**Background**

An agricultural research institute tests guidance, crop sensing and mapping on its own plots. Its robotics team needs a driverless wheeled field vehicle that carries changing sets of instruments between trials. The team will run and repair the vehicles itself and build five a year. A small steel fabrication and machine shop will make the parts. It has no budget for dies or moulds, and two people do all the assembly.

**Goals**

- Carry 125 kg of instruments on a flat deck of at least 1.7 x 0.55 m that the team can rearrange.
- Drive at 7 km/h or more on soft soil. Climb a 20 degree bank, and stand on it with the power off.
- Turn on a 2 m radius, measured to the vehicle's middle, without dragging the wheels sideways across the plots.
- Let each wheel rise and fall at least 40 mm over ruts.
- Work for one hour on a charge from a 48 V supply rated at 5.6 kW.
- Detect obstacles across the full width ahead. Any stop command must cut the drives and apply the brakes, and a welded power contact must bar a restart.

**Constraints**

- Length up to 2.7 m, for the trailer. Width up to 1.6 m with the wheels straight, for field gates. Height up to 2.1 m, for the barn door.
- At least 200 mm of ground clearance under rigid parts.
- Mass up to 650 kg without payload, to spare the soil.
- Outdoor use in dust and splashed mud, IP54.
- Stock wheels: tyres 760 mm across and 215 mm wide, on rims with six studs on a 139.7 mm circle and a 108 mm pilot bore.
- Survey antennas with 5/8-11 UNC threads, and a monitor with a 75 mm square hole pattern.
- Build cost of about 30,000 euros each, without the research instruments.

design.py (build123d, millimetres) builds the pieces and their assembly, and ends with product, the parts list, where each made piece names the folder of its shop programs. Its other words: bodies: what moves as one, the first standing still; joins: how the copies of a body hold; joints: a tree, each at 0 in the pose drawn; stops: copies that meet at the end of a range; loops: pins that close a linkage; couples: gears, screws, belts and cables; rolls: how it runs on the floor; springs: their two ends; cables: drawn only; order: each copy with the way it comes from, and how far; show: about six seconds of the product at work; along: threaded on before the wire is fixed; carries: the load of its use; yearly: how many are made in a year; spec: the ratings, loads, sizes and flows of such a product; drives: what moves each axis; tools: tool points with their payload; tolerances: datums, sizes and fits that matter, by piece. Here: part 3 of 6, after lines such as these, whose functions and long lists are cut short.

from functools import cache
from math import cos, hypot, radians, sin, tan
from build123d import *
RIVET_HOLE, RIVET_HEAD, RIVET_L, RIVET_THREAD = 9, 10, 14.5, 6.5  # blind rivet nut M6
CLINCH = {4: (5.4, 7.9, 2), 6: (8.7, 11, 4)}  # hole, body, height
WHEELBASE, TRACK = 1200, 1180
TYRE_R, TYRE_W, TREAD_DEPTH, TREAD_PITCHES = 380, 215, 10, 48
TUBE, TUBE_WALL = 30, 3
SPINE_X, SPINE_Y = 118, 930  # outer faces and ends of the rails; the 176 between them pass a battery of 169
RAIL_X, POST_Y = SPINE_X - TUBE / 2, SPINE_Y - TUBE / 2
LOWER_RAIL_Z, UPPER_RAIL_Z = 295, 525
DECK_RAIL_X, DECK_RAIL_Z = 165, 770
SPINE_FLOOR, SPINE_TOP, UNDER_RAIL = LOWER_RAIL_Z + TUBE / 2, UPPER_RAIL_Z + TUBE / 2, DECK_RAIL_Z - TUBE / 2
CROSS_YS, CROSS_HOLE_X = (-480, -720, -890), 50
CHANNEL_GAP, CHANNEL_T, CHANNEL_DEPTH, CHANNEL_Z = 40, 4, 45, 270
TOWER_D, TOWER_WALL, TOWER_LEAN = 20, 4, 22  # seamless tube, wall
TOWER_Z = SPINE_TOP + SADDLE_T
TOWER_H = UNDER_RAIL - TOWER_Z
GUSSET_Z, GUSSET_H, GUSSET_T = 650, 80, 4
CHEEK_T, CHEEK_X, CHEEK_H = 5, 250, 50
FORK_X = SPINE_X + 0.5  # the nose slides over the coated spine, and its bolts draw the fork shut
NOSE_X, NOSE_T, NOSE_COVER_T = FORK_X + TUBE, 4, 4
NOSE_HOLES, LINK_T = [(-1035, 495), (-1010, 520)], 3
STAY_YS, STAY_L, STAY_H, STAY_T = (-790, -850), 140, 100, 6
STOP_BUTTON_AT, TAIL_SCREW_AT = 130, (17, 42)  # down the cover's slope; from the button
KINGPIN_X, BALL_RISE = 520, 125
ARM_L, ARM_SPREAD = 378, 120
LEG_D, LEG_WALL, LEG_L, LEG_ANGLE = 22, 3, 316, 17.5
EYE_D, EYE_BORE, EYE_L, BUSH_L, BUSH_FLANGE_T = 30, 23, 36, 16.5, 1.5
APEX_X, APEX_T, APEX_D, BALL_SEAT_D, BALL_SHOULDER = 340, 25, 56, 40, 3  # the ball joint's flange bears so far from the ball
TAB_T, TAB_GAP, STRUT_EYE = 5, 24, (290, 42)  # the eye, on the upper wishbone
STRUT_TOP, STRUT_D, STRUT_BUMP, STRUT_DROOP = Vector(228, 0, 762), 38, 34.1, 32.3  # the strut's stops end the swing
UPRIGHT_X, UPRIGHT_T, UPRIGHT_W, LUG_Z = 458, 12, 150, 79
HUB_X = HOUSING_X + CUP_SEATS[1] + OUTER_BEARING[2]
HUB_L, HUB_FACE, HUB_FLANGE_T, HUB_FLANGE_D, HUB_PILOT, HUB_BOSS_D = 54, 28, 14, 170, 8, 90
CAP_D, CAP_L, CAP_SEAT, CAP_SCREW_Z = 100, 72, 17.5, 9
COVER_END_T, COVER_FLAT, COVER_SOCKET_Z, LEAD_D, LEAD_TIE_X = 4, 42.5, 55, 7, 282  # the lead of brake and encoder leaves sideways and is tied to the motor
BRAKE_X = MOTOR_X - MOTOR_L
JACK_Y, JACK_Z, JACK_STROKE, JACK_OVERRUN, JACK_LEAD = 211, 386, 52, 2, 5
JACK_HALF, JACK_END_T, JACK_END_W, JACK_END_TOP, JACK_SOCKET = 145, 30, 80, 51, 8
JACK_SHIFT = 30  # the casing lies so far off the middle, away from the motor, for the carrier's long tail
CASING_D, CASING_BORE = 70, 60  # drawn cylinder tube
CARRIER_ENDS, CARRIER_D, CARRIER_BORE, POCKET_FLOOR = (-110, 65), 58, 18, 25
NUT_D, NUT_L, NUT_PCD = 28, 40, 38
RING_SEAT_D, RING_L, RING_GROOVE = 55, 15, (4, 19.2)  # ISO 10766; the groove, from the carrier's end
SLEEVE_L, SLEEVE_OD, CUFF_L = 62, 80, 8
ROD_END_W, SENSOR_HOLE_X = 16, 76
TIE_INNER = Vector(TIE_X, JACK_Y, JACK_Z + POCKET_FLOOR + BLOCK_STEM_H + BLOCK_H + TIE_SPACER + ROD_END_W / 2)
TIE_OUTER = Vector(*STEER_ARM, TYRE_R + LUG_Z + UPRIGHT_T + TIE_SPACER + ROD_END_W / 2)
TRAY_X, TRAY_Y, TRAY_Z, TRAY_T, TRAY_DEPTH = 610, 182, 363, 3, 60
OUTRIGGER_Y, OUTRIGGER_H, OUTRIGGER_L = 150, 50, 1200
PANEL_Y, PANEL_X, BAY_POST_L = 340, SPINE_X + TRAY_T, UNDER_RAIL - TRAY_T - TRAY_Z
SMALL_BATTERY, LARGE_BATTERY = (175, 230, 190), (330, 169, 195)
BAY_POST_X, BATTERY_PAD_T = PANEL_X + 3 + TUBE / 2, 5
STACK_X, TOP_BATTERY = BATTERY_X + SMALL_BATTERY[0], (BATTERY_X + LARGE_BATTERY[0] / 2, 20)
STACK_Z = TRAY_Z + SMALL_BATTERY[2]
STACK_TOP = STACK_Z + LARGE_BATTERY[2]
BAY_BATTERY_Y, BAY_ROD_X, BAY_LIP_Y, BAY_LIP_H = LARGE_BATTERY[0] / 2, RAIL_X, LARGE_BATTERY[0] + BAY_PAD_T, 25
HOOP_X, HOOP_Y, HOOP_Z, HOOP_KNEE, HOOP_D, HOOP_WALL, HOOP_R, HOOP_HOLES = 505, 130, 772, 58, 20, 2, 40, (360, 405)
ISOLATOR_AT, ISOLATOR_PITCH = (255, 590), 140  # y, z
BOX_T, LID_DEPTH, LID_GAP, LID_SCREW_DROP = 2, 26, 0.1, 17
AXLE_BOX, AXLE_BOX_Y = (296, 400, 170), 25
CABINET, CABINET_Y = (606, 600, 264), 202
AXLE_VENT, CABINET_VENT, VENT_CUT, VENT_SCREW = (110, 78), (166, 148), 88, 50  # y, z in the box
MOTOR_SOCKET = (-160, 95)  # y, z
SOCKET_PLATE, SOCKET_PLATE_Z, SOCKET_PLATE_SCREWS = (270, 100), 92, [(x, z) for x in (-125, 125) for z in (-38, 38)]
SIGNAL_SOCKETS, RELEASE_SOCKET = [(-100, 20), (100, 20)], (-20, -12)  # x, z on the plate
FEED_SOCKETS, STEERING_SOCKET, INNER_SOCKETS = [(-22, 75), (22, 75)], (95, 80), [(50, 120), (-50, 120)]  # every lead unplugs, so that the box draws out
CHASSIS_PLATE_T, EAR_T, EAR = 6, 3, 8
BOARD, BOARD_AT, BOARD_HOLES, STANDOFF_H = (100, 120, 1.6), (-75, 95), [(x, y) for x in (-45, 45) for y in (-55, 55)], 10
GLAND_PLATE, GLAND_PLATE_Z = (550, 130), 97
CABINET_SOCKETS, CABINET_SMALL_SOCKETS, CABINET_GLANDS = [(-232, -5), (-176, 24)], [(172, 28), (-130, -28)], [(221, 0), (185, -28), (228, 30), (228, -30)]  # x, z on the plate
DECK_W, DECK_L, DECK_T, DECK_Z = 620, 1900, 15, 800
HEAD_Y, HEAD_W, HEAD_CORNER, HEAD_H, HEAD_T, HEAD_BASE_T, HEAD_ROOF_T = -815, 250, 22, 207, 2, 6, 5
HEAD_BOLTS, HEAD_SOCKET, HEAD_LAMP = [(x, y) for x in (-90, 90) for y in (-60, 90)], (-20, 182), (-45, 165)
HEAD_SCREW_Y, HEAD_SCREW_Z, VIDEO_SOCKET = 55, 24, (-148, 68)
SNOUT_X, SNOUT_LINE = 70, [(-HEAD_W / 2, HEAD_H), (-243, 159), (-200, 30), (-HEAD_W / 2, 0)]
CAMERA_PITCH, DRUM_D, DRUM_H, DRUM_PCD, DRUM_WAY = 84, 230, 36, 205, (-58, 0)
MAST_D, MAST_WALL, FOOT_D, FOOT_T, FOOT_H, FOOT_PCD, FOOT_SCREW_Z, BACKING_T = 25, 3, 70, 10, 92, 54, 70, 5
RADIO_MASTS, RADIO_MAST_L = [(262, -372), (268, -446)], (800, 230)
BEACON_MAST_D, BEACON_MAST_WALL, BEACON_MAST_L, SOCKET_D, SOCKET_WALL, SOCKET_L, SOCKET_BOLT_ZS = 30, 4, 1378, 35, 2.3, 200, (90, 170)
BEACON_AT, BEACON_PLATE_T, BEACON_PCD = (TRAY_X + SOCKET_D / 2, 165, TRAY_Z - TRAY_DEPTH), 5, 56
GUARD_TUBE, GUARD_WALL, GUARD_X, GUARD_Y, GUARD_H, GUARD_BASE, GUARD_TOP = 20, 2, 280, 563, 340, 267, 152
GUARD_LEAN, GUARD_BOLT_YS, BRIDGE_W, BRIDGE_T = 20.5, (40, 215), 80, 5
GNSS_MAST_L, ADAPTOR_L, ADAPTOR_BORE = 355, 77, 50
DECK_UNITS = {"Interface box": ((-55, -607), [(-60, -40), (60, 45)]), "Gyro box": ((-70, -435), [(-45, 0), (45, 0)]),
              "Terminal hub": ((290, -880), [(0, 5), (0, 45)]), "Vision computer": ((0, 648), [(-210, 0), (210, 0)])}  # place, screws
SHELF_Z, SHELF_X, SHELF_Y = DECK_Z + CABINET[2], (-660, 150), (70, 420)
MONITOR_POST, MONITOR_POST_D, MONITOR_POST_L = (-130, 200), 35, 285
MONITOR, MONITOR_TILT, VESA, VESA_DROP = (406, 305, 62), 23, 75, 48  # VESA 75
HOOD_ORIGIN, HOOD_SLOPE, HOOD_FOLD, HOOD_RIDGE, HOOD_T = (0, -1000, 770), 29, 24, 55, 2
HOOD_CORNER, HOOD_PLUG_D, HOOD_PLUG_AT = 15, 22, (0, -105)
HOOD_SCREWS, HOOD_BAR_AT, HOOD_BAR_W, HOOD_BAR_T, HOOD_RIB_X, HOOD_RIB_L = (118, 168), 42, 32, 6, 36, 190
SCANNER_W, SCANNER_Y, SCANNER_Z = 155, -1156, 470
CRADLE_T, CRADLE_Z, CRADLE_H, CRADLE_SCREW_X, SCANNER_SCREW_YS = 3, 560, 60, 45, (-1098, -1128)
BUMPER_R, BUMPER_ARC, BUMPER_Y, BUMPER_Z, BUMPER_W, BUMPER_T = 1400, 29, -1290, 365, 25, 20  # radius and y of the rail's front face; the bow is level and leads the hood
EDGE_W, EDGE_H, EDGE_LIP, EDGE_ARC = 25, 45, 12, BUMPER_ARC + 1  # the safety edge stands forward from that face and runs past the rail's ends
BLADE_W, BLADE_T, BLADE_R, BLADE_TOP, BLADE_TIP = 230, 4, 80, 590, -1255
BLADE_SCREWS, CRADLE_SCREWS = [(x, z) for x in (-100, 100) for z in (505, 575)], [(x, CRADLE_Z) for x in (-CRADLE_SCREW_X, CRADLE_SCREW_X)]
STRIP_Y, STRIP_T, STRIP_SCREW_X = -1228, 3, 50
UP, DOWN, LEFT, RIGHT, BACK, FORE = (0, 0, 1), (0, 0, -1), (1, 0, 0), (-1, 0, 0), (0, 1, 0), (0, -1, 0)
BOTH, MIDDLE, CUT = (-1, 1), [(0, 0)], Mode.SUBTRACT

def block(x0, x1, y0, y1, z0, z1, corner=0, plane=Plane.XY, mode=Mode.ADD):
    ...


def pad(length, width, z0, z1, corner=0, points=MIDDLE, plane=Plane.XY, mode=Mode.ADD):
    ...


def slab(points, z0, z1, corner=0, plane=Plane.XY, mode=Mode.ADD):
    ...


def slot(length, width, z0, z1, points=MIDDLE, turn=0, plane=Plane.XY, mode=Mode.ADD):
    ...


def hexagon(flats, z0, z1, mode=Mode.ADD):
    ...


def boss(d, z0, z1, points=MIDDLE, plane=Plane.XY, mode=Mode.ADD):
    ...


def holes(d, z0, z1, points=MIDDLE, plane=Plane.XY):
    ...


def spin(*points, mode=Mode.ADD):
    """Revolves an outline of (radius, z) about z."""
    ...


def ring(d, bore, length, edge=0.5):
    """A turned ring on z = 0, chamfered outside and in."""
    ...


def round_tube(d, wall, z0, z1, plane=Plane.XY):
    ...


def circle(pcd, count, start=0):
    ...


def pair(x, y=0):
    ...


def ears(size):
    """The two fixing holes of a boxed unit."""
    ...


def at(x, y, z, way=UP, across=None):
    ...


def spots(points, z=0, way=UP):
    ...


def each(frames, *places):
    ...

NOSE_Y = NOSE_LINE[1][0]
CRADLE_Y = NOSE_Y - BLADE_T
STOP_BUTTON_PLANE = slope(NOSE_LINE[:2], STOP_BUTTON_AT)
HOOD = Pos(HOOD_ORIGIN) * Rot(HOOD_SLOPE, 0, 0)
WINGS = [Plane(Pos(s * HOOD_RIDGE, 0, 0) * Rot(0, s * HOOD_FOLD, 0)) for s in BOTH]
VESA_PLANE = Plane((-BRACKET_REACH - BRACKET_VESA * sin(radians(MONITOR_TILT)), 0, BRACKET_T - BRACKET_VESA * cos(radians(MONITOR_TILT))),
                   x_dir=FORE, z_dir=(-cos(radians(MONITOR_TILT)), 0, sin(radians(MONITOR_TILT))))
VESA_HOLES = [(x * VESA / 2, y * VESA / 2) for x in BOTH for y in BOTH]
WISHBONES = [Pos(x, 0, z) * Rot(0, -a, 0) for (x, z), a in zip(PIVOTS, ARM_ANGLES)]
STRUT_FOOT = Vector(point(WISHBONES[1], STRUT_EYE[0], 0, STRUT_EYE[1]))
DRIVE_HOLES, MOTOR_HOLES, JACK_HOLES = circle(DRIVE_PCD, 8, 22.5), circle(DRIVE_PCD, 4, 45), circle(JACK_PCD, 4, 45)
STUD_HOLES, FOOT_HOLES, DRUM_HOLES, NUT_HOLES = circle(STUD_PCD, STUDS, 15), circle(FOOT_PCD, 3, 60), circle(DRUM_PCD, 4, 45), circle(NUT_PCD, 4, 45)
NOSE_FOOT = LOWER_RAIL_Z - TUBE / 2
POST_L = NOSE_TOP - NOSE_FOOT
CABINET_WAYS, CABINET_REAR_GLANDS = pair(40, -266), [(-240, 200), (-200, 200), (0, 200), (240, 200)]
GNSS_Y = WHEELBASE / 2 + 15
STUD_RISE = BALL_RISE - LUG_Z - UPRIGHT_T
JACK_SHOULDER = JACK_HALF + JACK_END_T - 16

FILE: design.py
@cache
def make_ball_screw():
    with BuildPart() as screw:
        boss(16, -JACK_SHOULDER, JACK_SHOULDER)
        boss(12, -JACK_SHOULDER - 27, JACK_SHOULDER + 38)
        slot(14, 4, 3.5, 7.5, [(0, JACK_SHOULDER + 29)], 90, Plane.YZ, CUT)
    return screw.part


@cache
def make_screw_key():
    with BuildPart() as key:
        slot(14, 4, 0, 4)
    return key.part


@cache
def make_shaft_nut():
    with BuildPart() as nut:
        round_tube(21, 4.5, 0, 7.6)
        pad(3, 3, 0, 7.6, 0, circle(21, 4), mode=CUT)
    return nut.part


@cache
def make_ball_nut():
    with BuildPart() as nut:
        boss(48, 0, 10)
        pad(48, 40, 0, 10, mode=Mode.INTERSECT)
        boss(NUT_D - 0.02, -NUT_L, 0)
        holes(16.1, -NUT_L, 10)
        holes(5.5, 0, 10, NUT_HOLES)
    return nut.part


@cache
def make_guide_ring():
    """Split, so that it springs into its groove. The laminate grows with heat about as the aluminium casing does, so its 0.1 of play stays; it runs greased."""
    with BuildPart() as guide:
        ring(CASING_BORE - 0.1, RING_SEAT_D, RING_L, 0.3)
        block(0, CASING_BORE, -1, 1, 0, RING_L, mode=CUT)
    return guide.part


@cache
def make_bearing_ring(d, bore, width):
    with BuildPart() as part:
        ring(d, bore, width, 0.3)
    return part.part


@cache
def make_steering_motor():
    with BuildPart() as case:
        boss(31.96, -5.5, 0)
        pad(74, 74, 0, 6, 6)
        spin((0, 6), (30, 6), (30, 66), (32, 66), (32, 165), (0, 165))
        boss(52, 165, 190)
        boss(16, -44, 0, [(0, 150)], Plane.XZ)
        holes(26, -5.5, 60)
        holes(44, 28, 50)
        holes(5.5, 0, 6, JACK_HOLES)
    return case.part


@cache
def make_steering_motor_output():
    with BuildPart() as shaft:
        boss(25.9, 1, 59)
        boss(43, 28.05, 49.95)
        holes(12, 1, 24)
        block(0, 7.8, -2, 2, 1, 24, mode=CUT)
    return shaft.part


BELLOWS_L = JACK_HALF - JACK_SHIFT - SLEEVE_L / 2 + CUFF_L


@cache
def make_bellows():
    """Sold with a band clamp on each cuff; the bands are drawn as part of it"""
    folds, first, last = 14, CUFF_L + 1, BELLOWS_L - CUFF_L
    inside = [(SLEEVE_OD / 2, 0), (SLEEVE_OD / 2, first), *[(45 if k % 2 else 36, first + (last - first) * k / folds) for k in range(1, folds)], (CASING_D / 2 - 0.8, last), (CASING_D / 2 - 0.8, BELLOWS_L)]
    with BuildPart() as bellows:
        spin(*inside, *[(r + 2, z) for r, z in inside[::-1]])
        round_tube(SLEEVE_OD + 5, 1, 1, CUFF_L - 1)
        round_tube(CASING_D + 4, 1, last + 1, BELLOWS_L - 1)
    return bellows.part


@cache
def make_steering_sensor():
    with BuildPart() as sensor:
        pad(2 * SENSOR_HOLE_X + 12, 22, 0, EAR_T, 2)
        pad(2 * SENSOR_HOLE_X - 14, 22, 0, 13, 2)
        holes(4.5, 0, EAR_T, pair(SENSOR_HOLE_X))
    return sensor.part


@cache
def make_sensor_magnet():
    with BuildPart() as magnet:
        hexagon(13, 0, 8)
        boss(4, -4, 0)
    return magnet.part


# Bought: electrics

def battery(size, posts, well):
    length, width, height = size
    with BuildPart() as case:
        pad(length, width, 0, height, 8)
        pad(length + 2, width + 2, height - 38, height - 36, mode=CUT)  # seam under the lid
        pad(length - 3, width - 3, height - 38, height - 36, 8)
        chamfer(case.edges().group_by(Axis.Z)[0] + case.edges().group_by(Axis.Z)[-1], 3)
        pad(50, 50, height - well, height, 4, posts, mode=CUT)
        boss(16, height - well, height - well + 18, posts)
    return case.part


@cache
def make_battery_pad():
    with BuildPart() as strip:
        block(-BATTERY_PAD_T, 0, -9, 9, -180, 180)
    return strip.part


@cache
def make_sponge_pad(thickness, height):
    with BuildPart() as sponge:
        pad(150, thickness, -height / 2, height / 2)
    return sponge.part


SMALL_POSTS, LARGE_POSTS = pair(66, -94), [(-144, -62), (-144, 62)]


@cache
def make_small_battery():
    return battery(SMALL_BATTERY, SMALL_POSTS, 22)


@cache
def make_large_battery():
    return battery(LARGE_BATTERY, LARGE_POSTS, 35)


SMALL_POST_TOP, LARGE_POST_TOP = SMALL_BATTERY[2] - 4, LARGE_BATTERY[2] - 17


@cache
def make_post_cover():
    """Its lip closes on the lead, which comes from above. z = 0 is the post's top."""
    with BuildPart() as cover:
        spin((8, -17), (11, -17), (11, 3), (9, 5), (6, 5), (6, 0), (8, 0))
    return cover.part


@cache
def make_side_post_cover():
    """The same for a lead that comes along x"""
    with BuildPart() as cover:
        spin((8, -17), (11, -17), (11, 2), (10, 3), (0, 3), (0, 0), (8, 0))
        holes(12.2, 0, 12, [(0, -8)], Plane.YZ)
    return cover.part


@cache
def make_unit(size, fins=0):
    """A boxed unit on a foot plate with two fixing ears."""
    width, length, height = size
    with BuildPart() as unit:
        pad(width, length + 4 * EAR, 0, EAR_T, 3)
        pad(width, length, 0, height, 3)
        if fins:
            pad(4, length - 50, height - 8, height, 0, [((k - (fins - 1) / 2) * 9, 0) for k in range(fins)], mode=CUT)
        holes(4.5, 0, EAR_T, ears(size))
    return unit.part


FINNED_PITCH = CROSS_YS[0] - CROSS_YS[2]
FINNED_HOLES = [(s * CROSS_HOLE_X, t * FINNED_PITCH / 2) for s in BOTH for t in BOTH]


@cache
def make_finned_unit():
    """Charger and inverter share one extruded case."""
    with BuildPart() as case:
        pad(140, FINNED_PITCH + 26, 0, 3, 4)
        pad(140, FINNED_PITCH - 50, 0, 160)
        pad(16, 14, -FINNED_PITCH / 2 + 40, FINNED_PITCH / 2 - 40, 0, [(s * 70, z) for s in BOTH for z in range(26, 150, 28)], Plane.XZ, CUT)
        boss(32, 0, FINNED_PITCH / 2 - 5, [(15, 100)], Plane.XZ)  # mains connector
        holes(7, 0, 3, FINNED_HOLES)
    return case.part


@cache
def make_ring_terminal():
    with BuildPart() as lug:
        boss(12, 0, 1)
        block(0, 14, -3, 3, 0, 1)
        boss(6, 12, 24, [(0, 3.2)], Plane.YZ)
        holes(6.4, 0, 1)
    return lug.part


@cache
def make_isolator():
    with BuildPart() as box:
        pad(ISOLATOR_PITCH + 18, 30, 0, 3, 3)
        pad(120, 110, 0, 64, 6)
        boss(30, 64, 68, [(20, 15)])
        pad(10, 30, 68, 82, 3, [(20, 15)])
        holes(6.6, 0, 3, pair(ISOLATOR_PITCH / 2))
    return box.part


@cache
def make_isolator_key():
    with BuildPart() as key:
        boss(44, 0, 12)
        boss(20, 12, 24)
        pad(14, 60, 22, 38, 5)
    return key.part


@cache
def make_stop_button():
    with BuildPart() as body:
        boss(29.5, 0, 11)
        boss(22, -13, 0)
        pad(15, 15, -45, -13)
    return body.part


@cache
def make_stop_button_head():
    with BuildPart() as head:
        spin((0, 11), (10, 11), (10, 20), (20, 22), (20, 33), (14, 38), (0, 39))
    return head.part


@cache
def make_limit_switch():
    pitch = hypot(NOSE_HOLES[0][0] - NOSE_HOLES[1][0], NOSE_HOLES[0][1] - NOSE_HOLES[1][1])
    with BuildPart() as switch:
        block(-pitch - 14, 45, -14, 48, 0, 3, 3)
        block(-20, 50, 14, 46, 3, 33, 3)
        block(50, 76, 17, 43, 5, 31, 2)
        boss(10, 76, 92, [(30, 18)], Plane.YZ)
        boss(18, 15, 21, [(96, 30)])
        holes(4.5, 0, 3, [(0, 0), (-pitch, 0)])
    return switch.part


HOOP_SCREWS = [(x, HOOP_Z - STACK_TOP) for x in HOOP_HOLES]


def hoop_box(x0, x1, depth, height):
    """A case that stands on a top battery and is screwed to the hoop behind it."""
    block(x0, x1, -depth, 0, 0, height - 13, 5)
    block(x0 + 1, x1 - 1, 1 - depth, -1, 0, height - 12, 5)
    block(x0, x1, -depth, 0, height - 12, height, 5)
    holes(5, 0, 12, HOOP_SCREWS, Plane.XZ)


@cache
def make_radio_stop():
    with BuildPart() as box:
        hoop_box(348, 434, 120, 66)
        boss(12, 66, 100, [(388, -60)])
        boss(5, 100, 245, [(388, -60)])
    return box.part


@cache
def make_modem_case():
    with BuildPart() as case:
        hoop_box(348, 568, 335, 232)
    return case.part


@cache
def make_vent():
    with BuildPart() as vent:
        pad(112, 112, 0, 3, 4)
        pad(VENT_CUT - 1, VENT_CUT - 1, -16, 0, 5)
        holes(80, -16, -1)
        boss(30, -16, -1)
        pad(80, 4, -1, 3, 0, [(0, y) for y in range(-36, 37, 8)], mode=CUT)
        holes(4.5, 0, 3, [(s * VENT_SCREW, t * VENT_SCREW) for s in BOTH for t in BOTH])
    return vent.part


@cache
def make_gland(thread):
    with BuildPart() as gland:
        boss(thread, -8, 0)
        hexagon(thread + 4, 0, 5)
        spin((0, 5), (thread / 2 + 1.5, 5), (thread / 2 + 1.5, 15), (thread / 2 - 2, 20), (0, 20))
        holes(thread * 0.54, -8, 20)
    return gland.part


@cache
def make_lock_nut(thread):
    with BuildPart() as nut:
        hexagon(thread + 5, 0, 4)
        holes(thread, 0, 4)
    return nut.part


@cache
def make_socket(thread):
    with BuildPart() as socket:
        boss(thread, -10, 15)
        boss(thread + 9, 0, 3)
        block(-1, 1, thread / 2 - 4, thread / 2 - 2, 11, 15, mode=CUT)  # keyway
    return socket.part


@cache
def make_plug(thread):
    r, length = thread / 2, 2.4 * thread
    with BuildPart() as plug:
        spin((r, 4), (r + 4, 4), (r + 4, 22), (r + 1, 23), (r + 1, length - 12), (r + 2.5, length - 11), (r + 2.5, length - 3), (r - 2, length), (0, length), (0, 15), (r, 15))
        holes(2.5, 6, 20, circle(thread + 9, 12))  # grip flutes
    return plug.part


ELBOW_H, ELBOW_L = 32, 30


@cache
def make_angled_plug():
    """M16; its lead leaves along x."""
    with BuildPart() as plug:
        spin((8, 4), (12, 4), (12, 22), (9.5, 23), (9.5, ELBOW_H + 8), (7.5, ELBOW_H + 10), (0, ELBOW_H + 10), (0, 15), (8, 15))
        holes(2.5, 6, 20, circle(25, 12))  # grip flutes
        boss(15, 0, ELBOW_L, [(0, ELBOW_H)], Plane.YZ)
    return plug.part


@cache
def make_socket_cap():
    with BuildPart() as cap:
        spin((8, 4), (12, 4), (12, 17), (10, 19), (0, 19), (0, 15), (8, 15))
        holes(2.5, 6, 16, circle(25, 12))  # grip flutes
    return cap.part


@cache
def make_lid_gasket(size):
    """Stuck into the lid; the box's rim squeezes it from 3 to 2"""
    with BuildPart() as tape:
        pad(size[0] - 1, size[1] - 1, -3, 0)
        pad(size[0] - 25, size[1] - 25, -3, 0, mode=CUT)
    return tape.part


@cache
def make_grommet():
    with BuildPart() as grommet:
        spin((7.5, -2), (10, -2), (10.8, 0), (10, 0), (10, TRAY_T), (12, TRAY_T), (12, TRAY_T + 2), (7.5, TRAY_T + 2))
    return grommet.part


@cache
def make_hole_plug():
    r = HOOD_PLUG_D / 2 - 0.05
    with BuildPart() as plug:
        spin((0, 0), (r - 1.2, 0), (r - 1.2, -9), (r - 0.5, -9), (r + 0.55, -HOOD_T - 1), (r + 0.55, -HOOD_T - 0.1), (r, -HOOD_T - 0.1), (r, 0), (13.25, 0), (13.25, 0.6), (7, 1.4), (0, 1.6))
        holes(3, -9, -0.8, circle(HOOD_PLUG_D - 1, 6))  # between the fingers
    return plug.part


@cache
def make_cable_tie(d, other, width):
    """Drawn tight round two things that lie side by side, the other one along x."""
    centres = [(0, 0), ((d + other) / 2, 0)]
    lean = (d - other) / (d + other)
    with BuildPart() as tie:
        for wall, mode in ((1.2, Mode.ADD), (0, CUT)):
            radii = [d / 2 + wall, other / 2 + wall]
            side = [(x + r * lean, r * (1 - lean ** 2) ** 0.5) for (x, _), r in zip(centres, radii)]
            with BuildSketch() as loop:
                with BuildLine():
                    for s in BOTH:
                        Line(*[(x, s * y) for x, y in side])
                    for (x, y), (middle, _), r, s in zip(side, centres, radii, BOTH):
                        ThreePointArc((x, y), (middle + s * r, 0), (x, -y))
                make_face()
            extrude(loop.sketch, width / 2, both=True, mode=mode)
        block(-d / 2 - 5, -d / 2 - 0.2, -3, 3, -width / 2 - 1, width / 2 + 1)
    return tie.part


# Bought: instruments

SCANNER_HOLES = [(y - SCANNER_Y, CRADLE_Z - SCANNER_Z) for y in SCANNER_SCREW_YS]


@cache
def make_scanner():
    w = SCANNER_W / 2
    with BuildPart() as housing:
        slab([(-78, 0), (78, 0), (78, 185), (-10, 185), (-78, 142), (-78, 112), (14, 112), (14, 14), (-78, 14)], -w, w, plane=Plane.YZ)
        pad(SCANNER_W, 156, 0, 185, 8, mode=Mode.INTERSECT)
        holes(6, w - 12, w, SCANNER_HOLES, Plane.YZ)
        holes(6, -w, 12 - w, SCANNER_HOLES, Plane.YZ)
    return housing.part


@cache
def make_scanner_window():
    with BuildPart() as window:
        spin((0, 14), (73, 14), (73, 40), (58, 46), (70, 112), (0, 112))
        block(-80, 80, 14, 80, 0, 120, mode=CUT)
    return window.part


@cache
def make_sensing_edge():
    """Its crown points forward and trips in the first 10 of 35 mm of squeeze; the lips of its foot grip the rail."""
    with BuildPart() as edge:
        with BuildSketch(Plane(Pos(0, BUMPER_R, 0) * Rot(0, 0, -EDGE_ARC) * Pos(0, -BUMPER_R, 0) * Plane.YZ.location)) as section:
            with Locations((EDGE_LIP, 0)):
                Rectangle(EDGE_H + EDGE_LIP, EDGE_W, align=(Align.MAX, Align.CENTER))
            fillet(section.vertices().group_by(Axis.X)[0], 12)
            Rectangle(EDGE_LIP, BUMPER_T, align=(Align.MIN, Align.CENTER), mode=CUT)
        revolve(axis=Axis((0, BUMPER_R, 0), UP), revolution_arc=2 * EDGE_ARC)
    return edge.part


@cache
def make_camera():
    with BuildPart() as camera:
        pad(CAMERA_PITCH + 16, 90, -10, 0, 4)
        pad(44, 44, -70, -10, 4)
        spin((0, -1), (11, -1), (13, 1), (16, 1), (16, -5), (0, -5))
        holes(6, -10, 0, pair(CAMERA_PITCH / 2))
    return camera.part


@cache
def make_head_lamp():
    with BuildPart() as lamp:
        pad(24, 22, 0, 10, 2)
        boss(16, -12, 0)
    return lamp.part


@cache
def make_dish_antenna():
    with BuildPart() as antenna:
        spin((0, 0), (22, 0), (22, 16), (70, 22), (93, 28), (93, 36), (92, 36), (92, 52), (90, 60), (70, 70), (35, 78), (0, 80))
        boss(12, 2, 22, [DRUM_WAY])
        holes(15.875, 0, 22)
    return antenna.part


@cache
def make_dish_bumper():
    with BuildPart() as band:
        spin((92, 36), (94.5, 36), (95.5, 38), (95.5, 50), (94.5, 52), (92, 52))
    return band.part


@cache
def make_drum_pad():
    with BuildPart() as mat:
        pad(64, 48, 0, 2, 3)
    return mat.part


@cache
def make_satellite_antenna():
    with BuildPart() as antenna:
        spin((0, 0), (24, 0), (30, 6), (70, 8), (72, 14), (68, 24), (40, 33), (0, 35))
        holes(15.875, 0, 22)
    return antenna.part


@cache
def make_antenna_bolt():
    with BuildPart() as bolt:
        hexagon(24, 0, 10)
        boss(15.875, -25.4, 0)
    return bolt.part


def mast_cap(length):
    """The socket by which an antenna sits on its mast, with the hole of its set screw."""
    spin((MAST_D / 2 + 0.1, -30), (19, -30), (19, length - 6), (12, length), (0, length), (0, 0), (MAST_D / 2 + 0.1, 0))
    holes(6, 0, 20, [(0, -15)], Plane.YZ)


@cache
def make_radio_antenna():
    with BuildPart() as antenna:
        mast_cap(40)
        spin((0, 40), (11, 40), (9, 80), (3, 90), (2, 270), (0, 270))
        for plane in (Plane.XZ, Plane.YZ):
            boss(5, -190, 190, [(0, 20)], plane)
    return antenna.part


@cache
def make_network_antenna():
    with BuildPart() as antenna:
        mast_cap(16)
        spin((0, 16), (12, 16), (11, 646), (8, 652), (0, 652))
    return antenna.part


@cache
def make_mast_plug():
    r = BEACON_MAST_D / 2 - BEACON_MAST_WALL + 0.05
    with BuildPart() as plug:
        spin((0, -4), (r, -4), (BEACON_MAST_D / 2, -2), (BEACON_MAST_D / 2, 0), (r, 0), (r, 12), (r - 1, 14), (r - 1.5, 14), (r - 1.5, 0), (0, 0))
        holes(6, -4, 0, [(0, 6)])
    return plug.part


@cache
def make_beacon():
    with BuildPart() as base:
        spin((0, 0), (40, 0), (42, 76), (0, 76))
        holes(6, 0, 12, circle(BEACON_PCD, 2))
    return base.part


@cache
def make_beacon_lens():
    with BuildPart() as lens:
        spin((0, 76), (42, 76), (39, 148), (0, 148))
        fillet(lens.edges().filter_by(GeomType.CIRCLE).sort_by(Axis.Z)[-1], 24)
        holes(60, 76, 130)
    return lens.part


def deck_box(name, length, width, height):
    pad(length, width, 0, height - 9, 5)
    pad(length - 2, width - 2, 0, height - 8, 5)
    pad(length, width, height - 8, height, 5)
    holes(6, 0, 14, DECK_UNITS[name][1])


@cache
def make_interface_box():
    with BuildPart() as box:
        deck_box("Interface box", 190, 130, 168)
        holes(6, 166, 168, [(x * 85, y * 55) for x in BOTH for y in BOTH])
    return box.part


GYRO_PLUGS = [(-45, -28), (-45, 0), (-45, 28)]


@cache
def make_gyro_box():
    with BuildPart() as box:
        deck_box("Gyro box", 140, 100, 62)
    return box.part


@cache
def make_gyro_plug():
    with BuildPart() as plug:
        spin((0, 0), (11, 0), (11, 26), (6, 40), (0, 40))
    return plug.part


@cache
def make_terminal_hub():
    with BuildPart() as hub:
        deck_box("Terminal hub", 32, 130, 32)
        pad(13, 7, -17, -10, 0, [(y, 18) for y in range(-48, 49, 24)], Plane.YZ, CUT)
    return hub.part


@cache
def make_vision_computer():
    """Sealed, without a fan: the ribs on its back give off the heat"""
    with BuildPart() as case:
        block(-240, 250, -63, 63, 24, 288, 4)
        pad(40, 110, 0, 24, 4, DECK_UNITS["Vision computer"][1])
        pad(5, 230, -63, -43, 0, [(x, 156) for x in range(-225, 236, 10)], Plane.XZ, CUT)
        holes(6, 0, 14, DECK_UNITS["Vision computer"][1])
    return case.part


SCREEN, SCREEN_AT = (304, 228), [(-8, VESA_DROP + 2)]


@cache
def make_monitor():
    width, height, depth = MONITOR
    with BuildPart() as monitor:
        pad(width, height, depth - 16, depth, 6, [(0, VESA_DROP)])
        chamfer(monitor.edges().group_by(Axis.Z)[-1], 3)
        pad(width - 14, height - 24, 0, depth - 16, 4, [(0, VESA_DROP)])
        pad(*SCREEN, depth - 8, depth, 0, SCREEN_AT, mode=CUT)
        pad(22, 100, depth - 1, depth, 3, [(width / 2 - 26, VESA_DROP - 54)], mode=CUT)
        pad(14, 12, depth - 1, depth + 1, 2, [(width / 2 - 26, VESA_DROP - 18 * k) for k in range(1, 6)])
        holes(4, 0, 10, VESA_HOLES)
    return monitor.part


@cache
def make_monitor_screen():
    with BuildPart() as screen:
        pad(*SCREEN, MONITOR[2] - 8, MONITOR[2] - 6, 0, SCREEN_AT)
    return screen.part


@cache
def make_keyboard():
    with BuildPart() as keyboard:
        pad(165, 455, 0, 20, 8)
        pad(15, 15, 20, 27, 0, [(19 * row - 58 + 8 * (row == 5), 209 - 19 * k) for row in range(6) for k in range(23) if k not in (15, 19)])
    return keyboard.part


@cache
def make_mouse():
    with BuildPart() as mouse:
        slot(112, 62, 0, 32)
        fillet(mouse.edges().group_by(Axis.Z)[-1], 26)
    return mouse.part


@cache
def make_projector():
    with BuildPart() as projector:
        pad(260, 200, 36, 108, 8)
        fillet(projector.edges().group_by(Axis.Z)[-1], 4)
        boss(16, 0, 36, pair(90, 85))
        boss(14, -DECK_T, 36, [(0, -80)])  # the front foot is screwed out
        boss(56, 100, 106, [(-72, 72)], Plane.XZ)
        holes(44, 98, 106, [(-72, 72)], Plane.XZ)
        pad(14, 16, 99, 100, 3, [(-111, 68)], Plane.XZ, CUT)  # window of the remote control
        pad(34, 16, -165, -130, 4, [(-62, 88)], Plane.YZ)  # video plug
        boss(9, -134, -130, [(y, 58) for y in (-70, -50, -30)], Plane.YZ)
        pad(5, 40, -131, -127, 0, [(y, 70) for y in range(10, 81, 10)], Plane.YZ, CUT)
    return projector.part


@cache
def make_laptop():
    with BuildPart() as laptop:
        block(0, 245, -160, 160, 0, 26, 8)
        pad(250, 320, -10, 0, 8, [(122, 0)], Plane((6, 0, 24), x_dir=(-sin(radians(16)), 0, cos(radians(16))), z_dir=(-cos(radians(16)), 0, -sin(radians(16)))))
        block(40, 150, -140, 140, 25, 26, 3, mode=CUT)
    return laptop.part


# Bought: screws and nuts

HEXAGONS = {6: (10, 4, 5.2, 7), 8: (13, 5.3, 6.8, 9.2), 10: (16, 6.4, 8.4, 11.4), 12: (18, 7.5, 10.8, 14.4), 16: (24, 10, 14.8, 19.6), 20: (30, 12.5, 18, 24)}  # flats, head, nut, lock nut
CAP_HEADS = {3: (5.5, 2.5), 4: (7, 3), 5: (8.5, 4), 6: (10, 5), 8: (13, 6), 10: (16, 8), 12: (18, 10)}  # head, key
BUTTON_HEADS = {4: (7.6, 2.2, 2.5), 5: (9.5, 2.75, 3), 6: (10.5, 3.3, 4)}  # head, height, key


def shank(d, length):
    spin((0, 0), (d / 2, 0), (d / 2, 0.5 - length), (d / 2 - 0.5, -length), (0, -length))


@cache
def make_hex_bolt(d, length):
    with BuildPart() as bolt:
        shank(d, length)
        hexagon(HEXAGONS[d][0], 0, HEXAGONS[d][1])
    return bolt.part


@cache
def make_cap_screw(d, length):
    with BuildPart() as screw:
        shank(d, length)
        boss(CAP_HEADS[d][0], 0, d)
        hexagon(CAP_HEADS[d][1], 0.45 * d, d, CUT)
    return screw.part


@cache
def make_button_screw(d, length, flange=0):
    head, height, key = BUTTON_HEADS[d]
    with BuildPart() as screw:
        shank(d, length)
        spin((0, 0), (head / 2, 0), (head / 2, 0.15 * height), (0.4 * head, 0.6 * height), (0.25 * head, height), (0, height))
        if flange:
            boss(flange, 0, 1.2)
        hexagon(key, 0.4 * height, height, CUT)
    return screw.part


@cache
def make_tapping_screw(d, length):
    with BuildPart() as screw:
        spin((0, -length), (d / 2, 3 - length), (d / 2, 0), (4, 0), (4, 1.5), (2.5, 3), (0, 3))
        pad(4, 1, 1, 3, mode=CUT)
        pad(1, 4, 1, 3, mode=CUT)
    return screw.part


@cache
def make_set_screw(d, length):
    with BuildPart() as screw:
        shank(d, length)
        hexagon(d / 2, -d / 2, 0, CUT)
    return screw.part


@cache
def make_wing_screw():
    with BuildPart() as screw:
        shank(4, 8)
        spin((0, 0), (4, 0), (3, 5), (0, 5))
        slab([(-3, 1), (3, 1), (10, 6), (9, 10.5), (0, 4), (-9, 10.5), (-10, 6)], -1, 1, 1, Plane.XZ)
    return screw.part


@cache
def make_threaded_rod(d, length):
    with BuildPart() as rod:
        shank(d, length)
    return rod.part


@cache
def make_nyloc_nut(d):
    flats, _, height, overall = HEXAGONS[d]
    with BuildPart() as nut:
        hexagon(flats, 0, height)
        spin((0, height), (0.47 * flats, height), (0.4 * flats, overall), (0, overall))
        holes(d, 0, overall)
    return nut.part


@cache
def make_thin_nut(d):
    with BuildPart() as nut:
        hexagon(HEXAGONS[d][0], 0, d / 2)
        holes(d, 0, d / 2)
    return nut.part


@cache
def make_rivet_nut():
    """Drawn before it is set: the collar that folds out behind the wall is left off"""
    r, head = RIVET_HOLE / 2, RIVET_HEAD / 2
    with BuildPart() as nut:
        spin((3.6, 0), (head, 0), (r, r - head), (r, 0.4 - RIVET_L), (r - 0.4, -RIVET_L), (3, -RIVET_L), (3, RIVET_THREAD - RIVET_L), (3.6, RIVET_THREAD - RIVET_L))
    return nut.part


@cache
def make_clinch_nut(d):
    hole, body, height = CLINCH[d]
    with BuildPart() as nut:
        boss(body, 0, height)
        boss(hole, -0.9, 0)
        holes(d, -0.9, height)
    return nut.part


@cache
def make_insert():
    with BuildPart() as insert:
        round_tube(5, 0.5, -4, 0)
    return insert.part


@cache
def make_standoff():
    with BuildPart() as standoff:
        hexagon(5.5, 0, STANDOFF_H)
        shank(3, 5)
        holes(3, STANDOFF_H - 7.5, STANDOFF_H)
    return standoff.part


# Where every copy stands

TURNS = [Rot(0, 0, 0), Rot(0, 0, 180)]  # front and rear, or left and right
OVER = [Rot(0, 0, 0), Rot(180, 0, 0)]
END_FOR_END = [Rot(0, 0, 0), Rot(0, 180, 0)]
AXLE_NAMES, CORNER_NAMES, HANDS = ("front", "rear"), ("front left", "front right", "rear right", "rear left"), (1, -1, 1, -1)
AXLES = each(TURNS, Pos(0, -WHEELBASE / 2, 0))
CORNERS = each(AXLES, *TURNS)
ARMS = each(CORNERS, *WISHBONES)
SPINDLES = each(CORNERS, Pos(0, 0, TYRE_R) * Rot(0, 90, 0))
WHEELS = [spindle * Rot(0, 0, turn) for spindle, turn in zip(SPINDLES, (0, -135, -52.5, 0))]
HUB_CAPS = each(WHEELS, Pos(0, 0, HUB_X + HUB_L - CAP_SEAT) * Rot(0, 0, 15))  # the set screws lie between the wheel nuts
MOTORS = [spindle * TURNS[hand < 0] for spindle, hand in zip(SPINDLES, HANDS)]
COVER_SOCKETS = each(MOTORS, at(0, -COVER_FLAT, BRAKE_X - COVER_SOCKET_Z, FORE, UP))
BALLS = each(CORNERS, *[Pos(KINGPIN_X, 0, TYRE_R) * flip * Pos(0, 0, BALL_RISE) for flip in OVER[::-1]])
BALL_SEATS = [arm * Pos(ARM_L, 0, 0) * OVER[1 - k % 2] for k, arm in enumerate(ARMS)]
STRUTS = each(CORNERS, at(*STRUT_TOP, STRUT_FOOT - STRUT_TOP, (STRUT_FOOT - STRUT_TOP).cross(Vector(BACK))))
SLIDERS = each(AXLES, at(0, JACK_Y, JACK_Z, LEFT, BACK))
JACKS = each(SLIDERS, Pos(0, 0, -JACK_SHIFT))
BALL_NUTS = each(SLIDERS, Pos(0, 0, CARRIER_ENDS[0]) * END_FOR_END[1])
JACK_SEATS = each(AXLES, Pos(0, JACK_Y, SPINE_FLOOR))
BLOCKS = each(SLIDERS, at(0, POCKET_FLOOR, 0, BACK, UP))
TIE_BALLS = [corner * Pos(p.X, hand * p.Y, p.Z) for corner, hand in zip(CORNERS, HANDS) for p in (TIE_INNER, TIE_OUTER)]
TIE_WAYS = [TIE_BALLS[k ^ 1].position - ball.position for k, ball in enumerate(TIE_BALLS)]
ROD_ENDS = [at(*ball.position, way.cross(Vector(UP)).cross(way), way) for ball, way in zip(TIE_BALLS, TIE_WAYS)]
NOSES = each(TURNS, Pos(0, -SPINE_Y, NOSE_FOOT))
PANELS = each(TURNS, at(PANEL_X, 0, 0, LEFT, BACK))
BOXES = each(AXLES, Pos(0, AXLE_BOX_Y, TOWER_Z))
SOCKET_PLATES = each(BOXES, at(0, -AXLE_BOX[1] / 2 - BOX_T, SOCKET_PLATE_Z, FORE, LEFT))
PLATE_TOP = BOX_T + CHASSIS_PLATE_T
FINNED = each(TURNS, Pos(0, (CROSS_YS[0] + CROSS_YS[2]) / 2, SPINE_FLOOR))
EARTHS = each(TURNS, at(CROSS_HOLE_X, CROSS_YS[2] + TUBE, UPPER_RAIL_Z - TUBE / 2, DOWN, BACK))
CAB = Pos(0, CABINET_Y, DECK_Z)
GLANDS = CAB * at(0, -CABINET[1] / 2 - BOX_T, GLAND_PLATE_Z, FORE, LEFT)
HEAD = Pos(0, HEAD_Y, DECK_Z + HEAD_BASE_T)
DRUM = HEAD * Pos(0, 0, HEAD_H + HEAD_ROOF_T)
BRACKET = Pos(*MONITOR_POST, SHELF_Z + DECK_T + MONITOR_POST_L)
SCREEN_MOUNT = BRACKET * VESA_PLANE.location
FEET = [*[Pos(x, y, DECK_Z) for x, y in RADIO_MASTS], Pos(0, GNSS_Y, DECK_Z + GUARD_H + BRIDGE_T)]
MAST_TOPS = [FEET[0] * Pos(0, 0, RADIO_MAST_L[0]) * Rot(0, 0, 45), FEET[1] * Pos(0, 0, RADIO_MAST_L[1])]
ADAPTOR = FEET[2] * Pos(0, 0, GNSS_MAST_L - ADAPTOR_BORE)
BEACON_FOOT = Pos(BEACON_AT) * Rot(0, 0, 90)
BEACON = Pos(BEACON_AT) * Pos(0, 0, BEACON_MAST_L)
ISOLATOR = PANELS[1] * Pos(ISOLATOR_AT)
STOP_BUTTON = TURNS[1] * STOP_BUTTON_PLANE.location
LIMIT_SWITCH = TURNS[1] * at(NOSE_X + NOSE_T, *NOSE_HOLES[0], LEFT, (0, -1, -1))
VENTS = [box * at(s * size[0] / 2, *vent, (s, 0, 0), BACK) for box, size, vent in [*[(b, AXLE_BOX, AXLE_VENT) for b in BOXES], (CAB, CABINET, CABINET_VENT)] for s in BOTH]
LARGE_SOCKETS = [*each(BOXES, *[at(s * AXLE_BOX[0] / 2, *MOTOR_SOCKET, (s, 0, 0)) for s in BOTH]), *each([GLANDS], *spots(CABINET_SOCKETS)),
                 *each(BOXES, at(STEERING_SOCKET[0], AXLE_BOX[1] / 2, STEERING_SOCKET[1], BACK))]
FEEDS = each(BOXES, *[at(x, AXLE_BOX[1] / 2, z, BACK) for x, z in FEED_SOCKETS])
RELEASES = each(SOCKET_PLATES, Pos(RELEASE_SOCKET))
SMALL_SOCKETS = [*each(SOCKET_PLATES, *spots(SIGNAL_SOCKETS)), *each([GLANDS], *spots(CABINET_SMALL_SOCKETS)), *each(BOXES, *[at(x, AXLE_BOX[1] / 2, z, BACK) for x, z in INNER_SOCKETS])]
FLOOR_SOCKETS = each([CAB], *spots(CABINET_WAYS, 0, DOWN))
SMALL_GLANDS = [*each([GLANDS], *spots(CABINET_GLANDS)),
                *[CAB * at(x, CABINET[1] / 2, z, BACK) for x, z in CABINET_REAR_GLANDS], *[HEAD * at(s * HEAD_W / 2, y, z, (s, 0, 0)) for s in BOTH for y, z in pair(*HEAD_SOCKET)]]
FIRST_HEAD_GLAND = len(SMALL_GLANDS) - 4
BUNDLE = at(-200, HEAD_Y + HEAD_SOCKET[0], DECK_Z + HEAD_BASE_T + HEAD_SOCKET[1], (0, 2, -1), LEFT) * Pos(0, 0, 100)  # the head's two leads run side by side
VIDEO_SOCKETS = [HEAD * at(s * (SNOUT_X + HEAD_T), *VIDEO_SOCKET, (s, 0, 0)) for s in BOTH]
HEAD_LAMPS = [HEAD * turn * at(-HEAD_W / 2, *HEAD_LAMP, RIGHT, BACK) for turn in TURNS]
BEHIND_WALL = at(0, 0, -BOX_T, DOWN)
GUARD_SIDES = [Pos(s * GUARD_X, GUARD_Y, DECK_Z) for s in BOTH]
SMALL_BATTERIES = each(TURNS, *[Pos(STACK_X + s * SMALL_BATTERY[0] / 2, 0, TRAY_Z) for s in BOTH])
BAY_BATTERIES, TOP_BATTERIES = each(TURNS, Pos(0, BAY_BATTERY_Y, TRAY_Z) * Rot(0, 0, -90)), each(TURNS, Pos(*TOP_BATTERY, STACK_Z))
SCANNERS = [TURNS[0], TURNS[1] * Pos(0, BLADE_T, 0)]  # the tail has no blade under its cradle


def sideways(x, points):
    """Screws or nuts that face outward on both sides, at these y and z; inward if x is negative."""
    return [at(s * x, y, z, (s, 0, 0)) for s in BOTH for y, z in points]


def on_deck(name):
    return [Pos(*DECK_UNITS[name][0], DECK_Z)]


PLACES = {
    "Lower rail": each(TURNS, Pos(RAIL_X, 0, LOWER_RAIL_Z)),
    "Upper rail": each(TURNS, Pos(RAIL_X, 0, UPPER_RAIL_Z)),
    "Cross member": each(TURNS, *[Pos(0, y, LOWER_RAIL_Z) for y in CROSS_YS], Pos(0, CROSS_YS[2] + TUBE, UPPER_RAIL_Z) * OVER[1]),
    "Deck rail": [Pos(s * DECK_RAIL_X, 0, DECK_RAIL_Z) for s in (1, -1)],
    "Deck bearer": each(TURNS, Pos(0, -POST_Y, DECK_RAIL_Z)),
    "Outrigger": each(TURNS, Pos(0, -OUTRIGGER_Y, SPINE_FLOOR + OUTRIGGER_H / 2)),
    "Pivot channel": each(CORNERS, *[Pos(SPINE_X, s * ARM_SPREAD, CHANNEL_Z) for s in BOTH]),
    "Saddle": each(AXLES, *[Pos(0, s * ARM_SPREAD, SPINE_TOP) for s in BOTH]),
    "Tower tube": each(CORNERS, *[Pos(DECK_RAIL_X, 0, TOWER_Z + TOWER_H / 2) * turn * Pos(0, ARM_SPREAD - TOWER_H / 2 * tan(radians(TOWER_LEAN)), 0) * Rot(TOWER_LEAN, 0, 0) for turn in TURNS[::-1]]),
    "Tower gusset": each(CORNERS, Pos(DECK_RAIL_X, 0, GUSSET_Z)),
    "Strut cheek": each(AXLES, *[Pos(0, s * (CHANNEL_GAP + CHEEK_T) / 2, DECK_Z - DECK_T) for s in BOTH]),
    "Jack seat": JACK_SEATS,
    "Battery tray": each(TURNS, Pos(PANEL_X, 0, TRAY_Z)),
    "Bay floor": [Pos(0, 0, TRAY_Z)],
    "Bay panel": each(TURNS, Pos(SPINE_X, 0, TRAY_Z)),
    "Bay post": each(TURNS, Pos(BAY_POST_X, 0, TRAY_Z + BAY_POST_L / 2)),
    "Battery hoop": each(TURNS, Pos(HOOP_X, HOOP_Y, TRAY_Z)),
    "Mast socket": [BEACON_FOOT],
    "Mast gusset": [Pos(TRAY_X, BEACON_AT[1], TRAY_Z)],
    "Nose post": each(NOSES, *[Pos(s * (NOSE_X - TUBE / 2), TUBE / 2, POST_L / 2) for s in BOTH]),

    "Nose stay": each(NOSES, *[Pos(s * (FORK_X + STAY_T / 2), TUBE, 0) for s in BOTH]),
    "Nose cheek": each(NOSES, *[Pos(s * (NOSE_X + NOSE_T / 2), 0, 0) for s in BOTH]),
    "Nose cover": NOSES,
    "Nose clinch nut": [at(x, NOSE_Y + NOSE_COVER_T, z, BACK) for x, z in BLADE_SCREWS + CRADLE_SCREWS] + [TURNS[1] * at(x, NOSE_Y + NOSE_COVER_T, z, BACK) for x, z in CRADLE_SCREWS],
    "Nose bolt": each(TURNS, *sideways(NOSE_X + NOSE_T, [(-POST_Y, UPPER_RAIL_Z)])),
    "Stay bolt": each(TURNS, *sideways(FORK_X + STAY_T, [(y, LOWER_RAIL_Z) for y in STAY_YS])),
    "Nose nut": each(TURNS, *sideways(TUBE - SPINE_X, [(-POST_Y, UPPER_RAIL_Z), *[(y, LOWER_RAIL_Z) for y in STAY_YS]])),
    "Hood rib": [Pos(s * HOOD_RIB_X, 0, 0) * Pos(HOOD_ORIGIN) for s in BOTH],
    "Hood bar": [HOOD],
    "Hood": [HOOD],
    "Hood plug": [HOOD * Pos(HOOD_PLUG_AT)],
    "Hood screw, thread lock": [HOOD * wing.location * Pos(s * out, -HOOD_BAR_AT) for s, wing in zip(BOTH, WINGS) for out in HOOD_SCREWS],
    "Scanner cradle": each(SCANNERS, Pos(0, CRADLE_Y, CRADLE_Z)),
    "Cradle screw, thread lock": each(SCANNERS, *[at(x, CRADLE_Y - CRADLE_T, z, FORE) for x, z in CRADLE_SCREWS]),
    "Laser scanner": each(SCANNERS, Pos(0, SCANNER_Y, SCANNER_Z)),
    "Scanner window": each(SCANNERS, Pos(0, SCANNER_Y, SCANNER_Z)),
    "Scanner screw, thread lock": each(SCANNERS, *sideways(SCANNER_W / 2 + CRADLE_T, [(y, CRADLE_Z) for y in SCANNER_SCREW_YS])),
    "Bumper blade": [Pos(0, NOSE_Y, BUMPER_Z + BUMPER_T)],
    "Blade screw, thread lock": [at(x, CRADLE_Y, z, FORE) for x, z in BLADE_SCREWS],
    "Bumper rail": [Pos(0, BUMPER_Y, BUMPER_Z)],
    "Sensing edge": [Pos(0, BUMPER_Y, BUMPER_Z + BUMPER_T / 2)],
    "Clamp strip": [Pos(0, STRIP_Y, BUMPER_Z + BUMPER_T + BLADE_T)],
    "Strip screw, thread lock": spots(pair(STRIP_SCREW_X, STRIP_Y), BUMPER_Z + BUMPER_T + BLADE_T + STRIP_T),
    "Earthing link": [at(-NOSE_X - NOSE_T, *NOSE_HOLES[0], RIGHT, DOWN)],
    "Limit switch": [LIMIT_SWITCH],
    "Cheek screw, thread lock": [at(-NOSE_X - NOSE_T - 3, *NOSE_HOLES[0], RIGHT), *[TURNS[1] * at(NOSE_X + NOSE_T + 3, y, z, LEFT) for y, z in NOSE_HOLES]],
    "Emergency stop button": [STOP_BUTTON],
    "Emergency stop head": [STOP_BUTTON],
    "Emergency stop nut": [STOP_BUTTON * at(0, 0, -NOSE_COVER_T, DOWN)],
    "Nose cover screw, thread lock": each(TURNS, STOP_BUTTON_PLANE.location * Pos(TAIL_SCREW_AT)),
    "Wishbone leg": each(ARMS, *[flip * Pos(0, ARM_SPREAD, 0) * Rot(0, 0, -LEG_ANGLE) for flip in OVER[::-1]]),
    "Wishbone eye": each(ARMS, *[at(0, s * ARM_SPREAD - EYE_L / 2, 0, BACK) for s in BOTH]),
    "Wishbone apex": each(BALL_SEATS, Pos(APEX_X - ARM_L, 0, 0)),
    "Strut tab": each(ARMS[1::2], *[Pos(APEX_X, s * (TAB_GAP + TAB_T) / 2, APEX_T / 2) for s in BOTH]),
    "Pivot bush": each(ARMS, *[at(0, s * ARM_SPREAD + t * EYE_L / 2, 0, (0, t, 0)) for s in BOTH for t in BOTH]),
    "Pivot sleeve": each(ARMS, *[at(0, s * (ARM_SPREAD - CHANNEL_GAP / 2), 0, (0, s, 0)) for s in BOTH]),
    "Pivot bolt": each(ARMS, *[at(0, s * (ARM_SPREAD - CHANNEL_GAP / 2 - CHANNEL_T), 0, (0, -s, 0)) for s in BOTH]),
    "Pivot nut": each(ARMS, *[at(0, s * (ARM_SPREAD + CHANNEL_GAP / 2 + CHANNEL_T), 0, (0, s, 0), LEFT) for s in BOTH]),
    "Ball joint": BALL_SEATS,
    "Ball stud": BALLS,
    "Ball joint boot": BALLS,
    "Ball joint circlip": each(BALL_SEATS, Pos(0, 0, APEX_T / 2)),
    "Ball stud nut": each(BALLS, at(0, 0, -STUD_RISE - UPRIGHT_T, DOWN)),
    "Strut head": STRUTS,
    "Strut barrel": STRUTS,
    "Strut rod": STRUTS,
    "Strut top bolt": each(CORNERS, at(STRUT_TOP.X, CHANNEL_GAP / 2 + CHEEK_T, STRUT_TOP.Z, BACK)),
    "Strut top nut": each(CORNERS, at(STRUT_TOP.X, -CHANNEL_GAP / 2 - CHEEK_T, STRUT_TOP.Z, FORE)),
    "Strut foot bolt": each(CORNERS, at(STRUT_FOOT.X, TAB_GAP / 2 + TAB_T, STRUT_FOOT.Z, BACK)),
    "Strut foot nut": each(CORNERS, at(STRUT_FOOT.X, -TAB_GAP / 2 - TAB_T, STRUT_FOOT.Z, FORE)),
    "Upright plate": each(SPINDLES, Pos(0, 0, UPRIGHT_X)),
    "Upright lug": each(CORNERS, Pos(KINGPIN_X, 0, TYRE_R - LUG_Z - UPRIGHT_T)),
    "Steering arm": [corner * Pos(KINGPIN_X, 0, TYRE_R + LUG_Z + UPRIGHT_T / 2) * OVER[hand < 0] for corner, hand in zip(CORNERS, HANDS)],
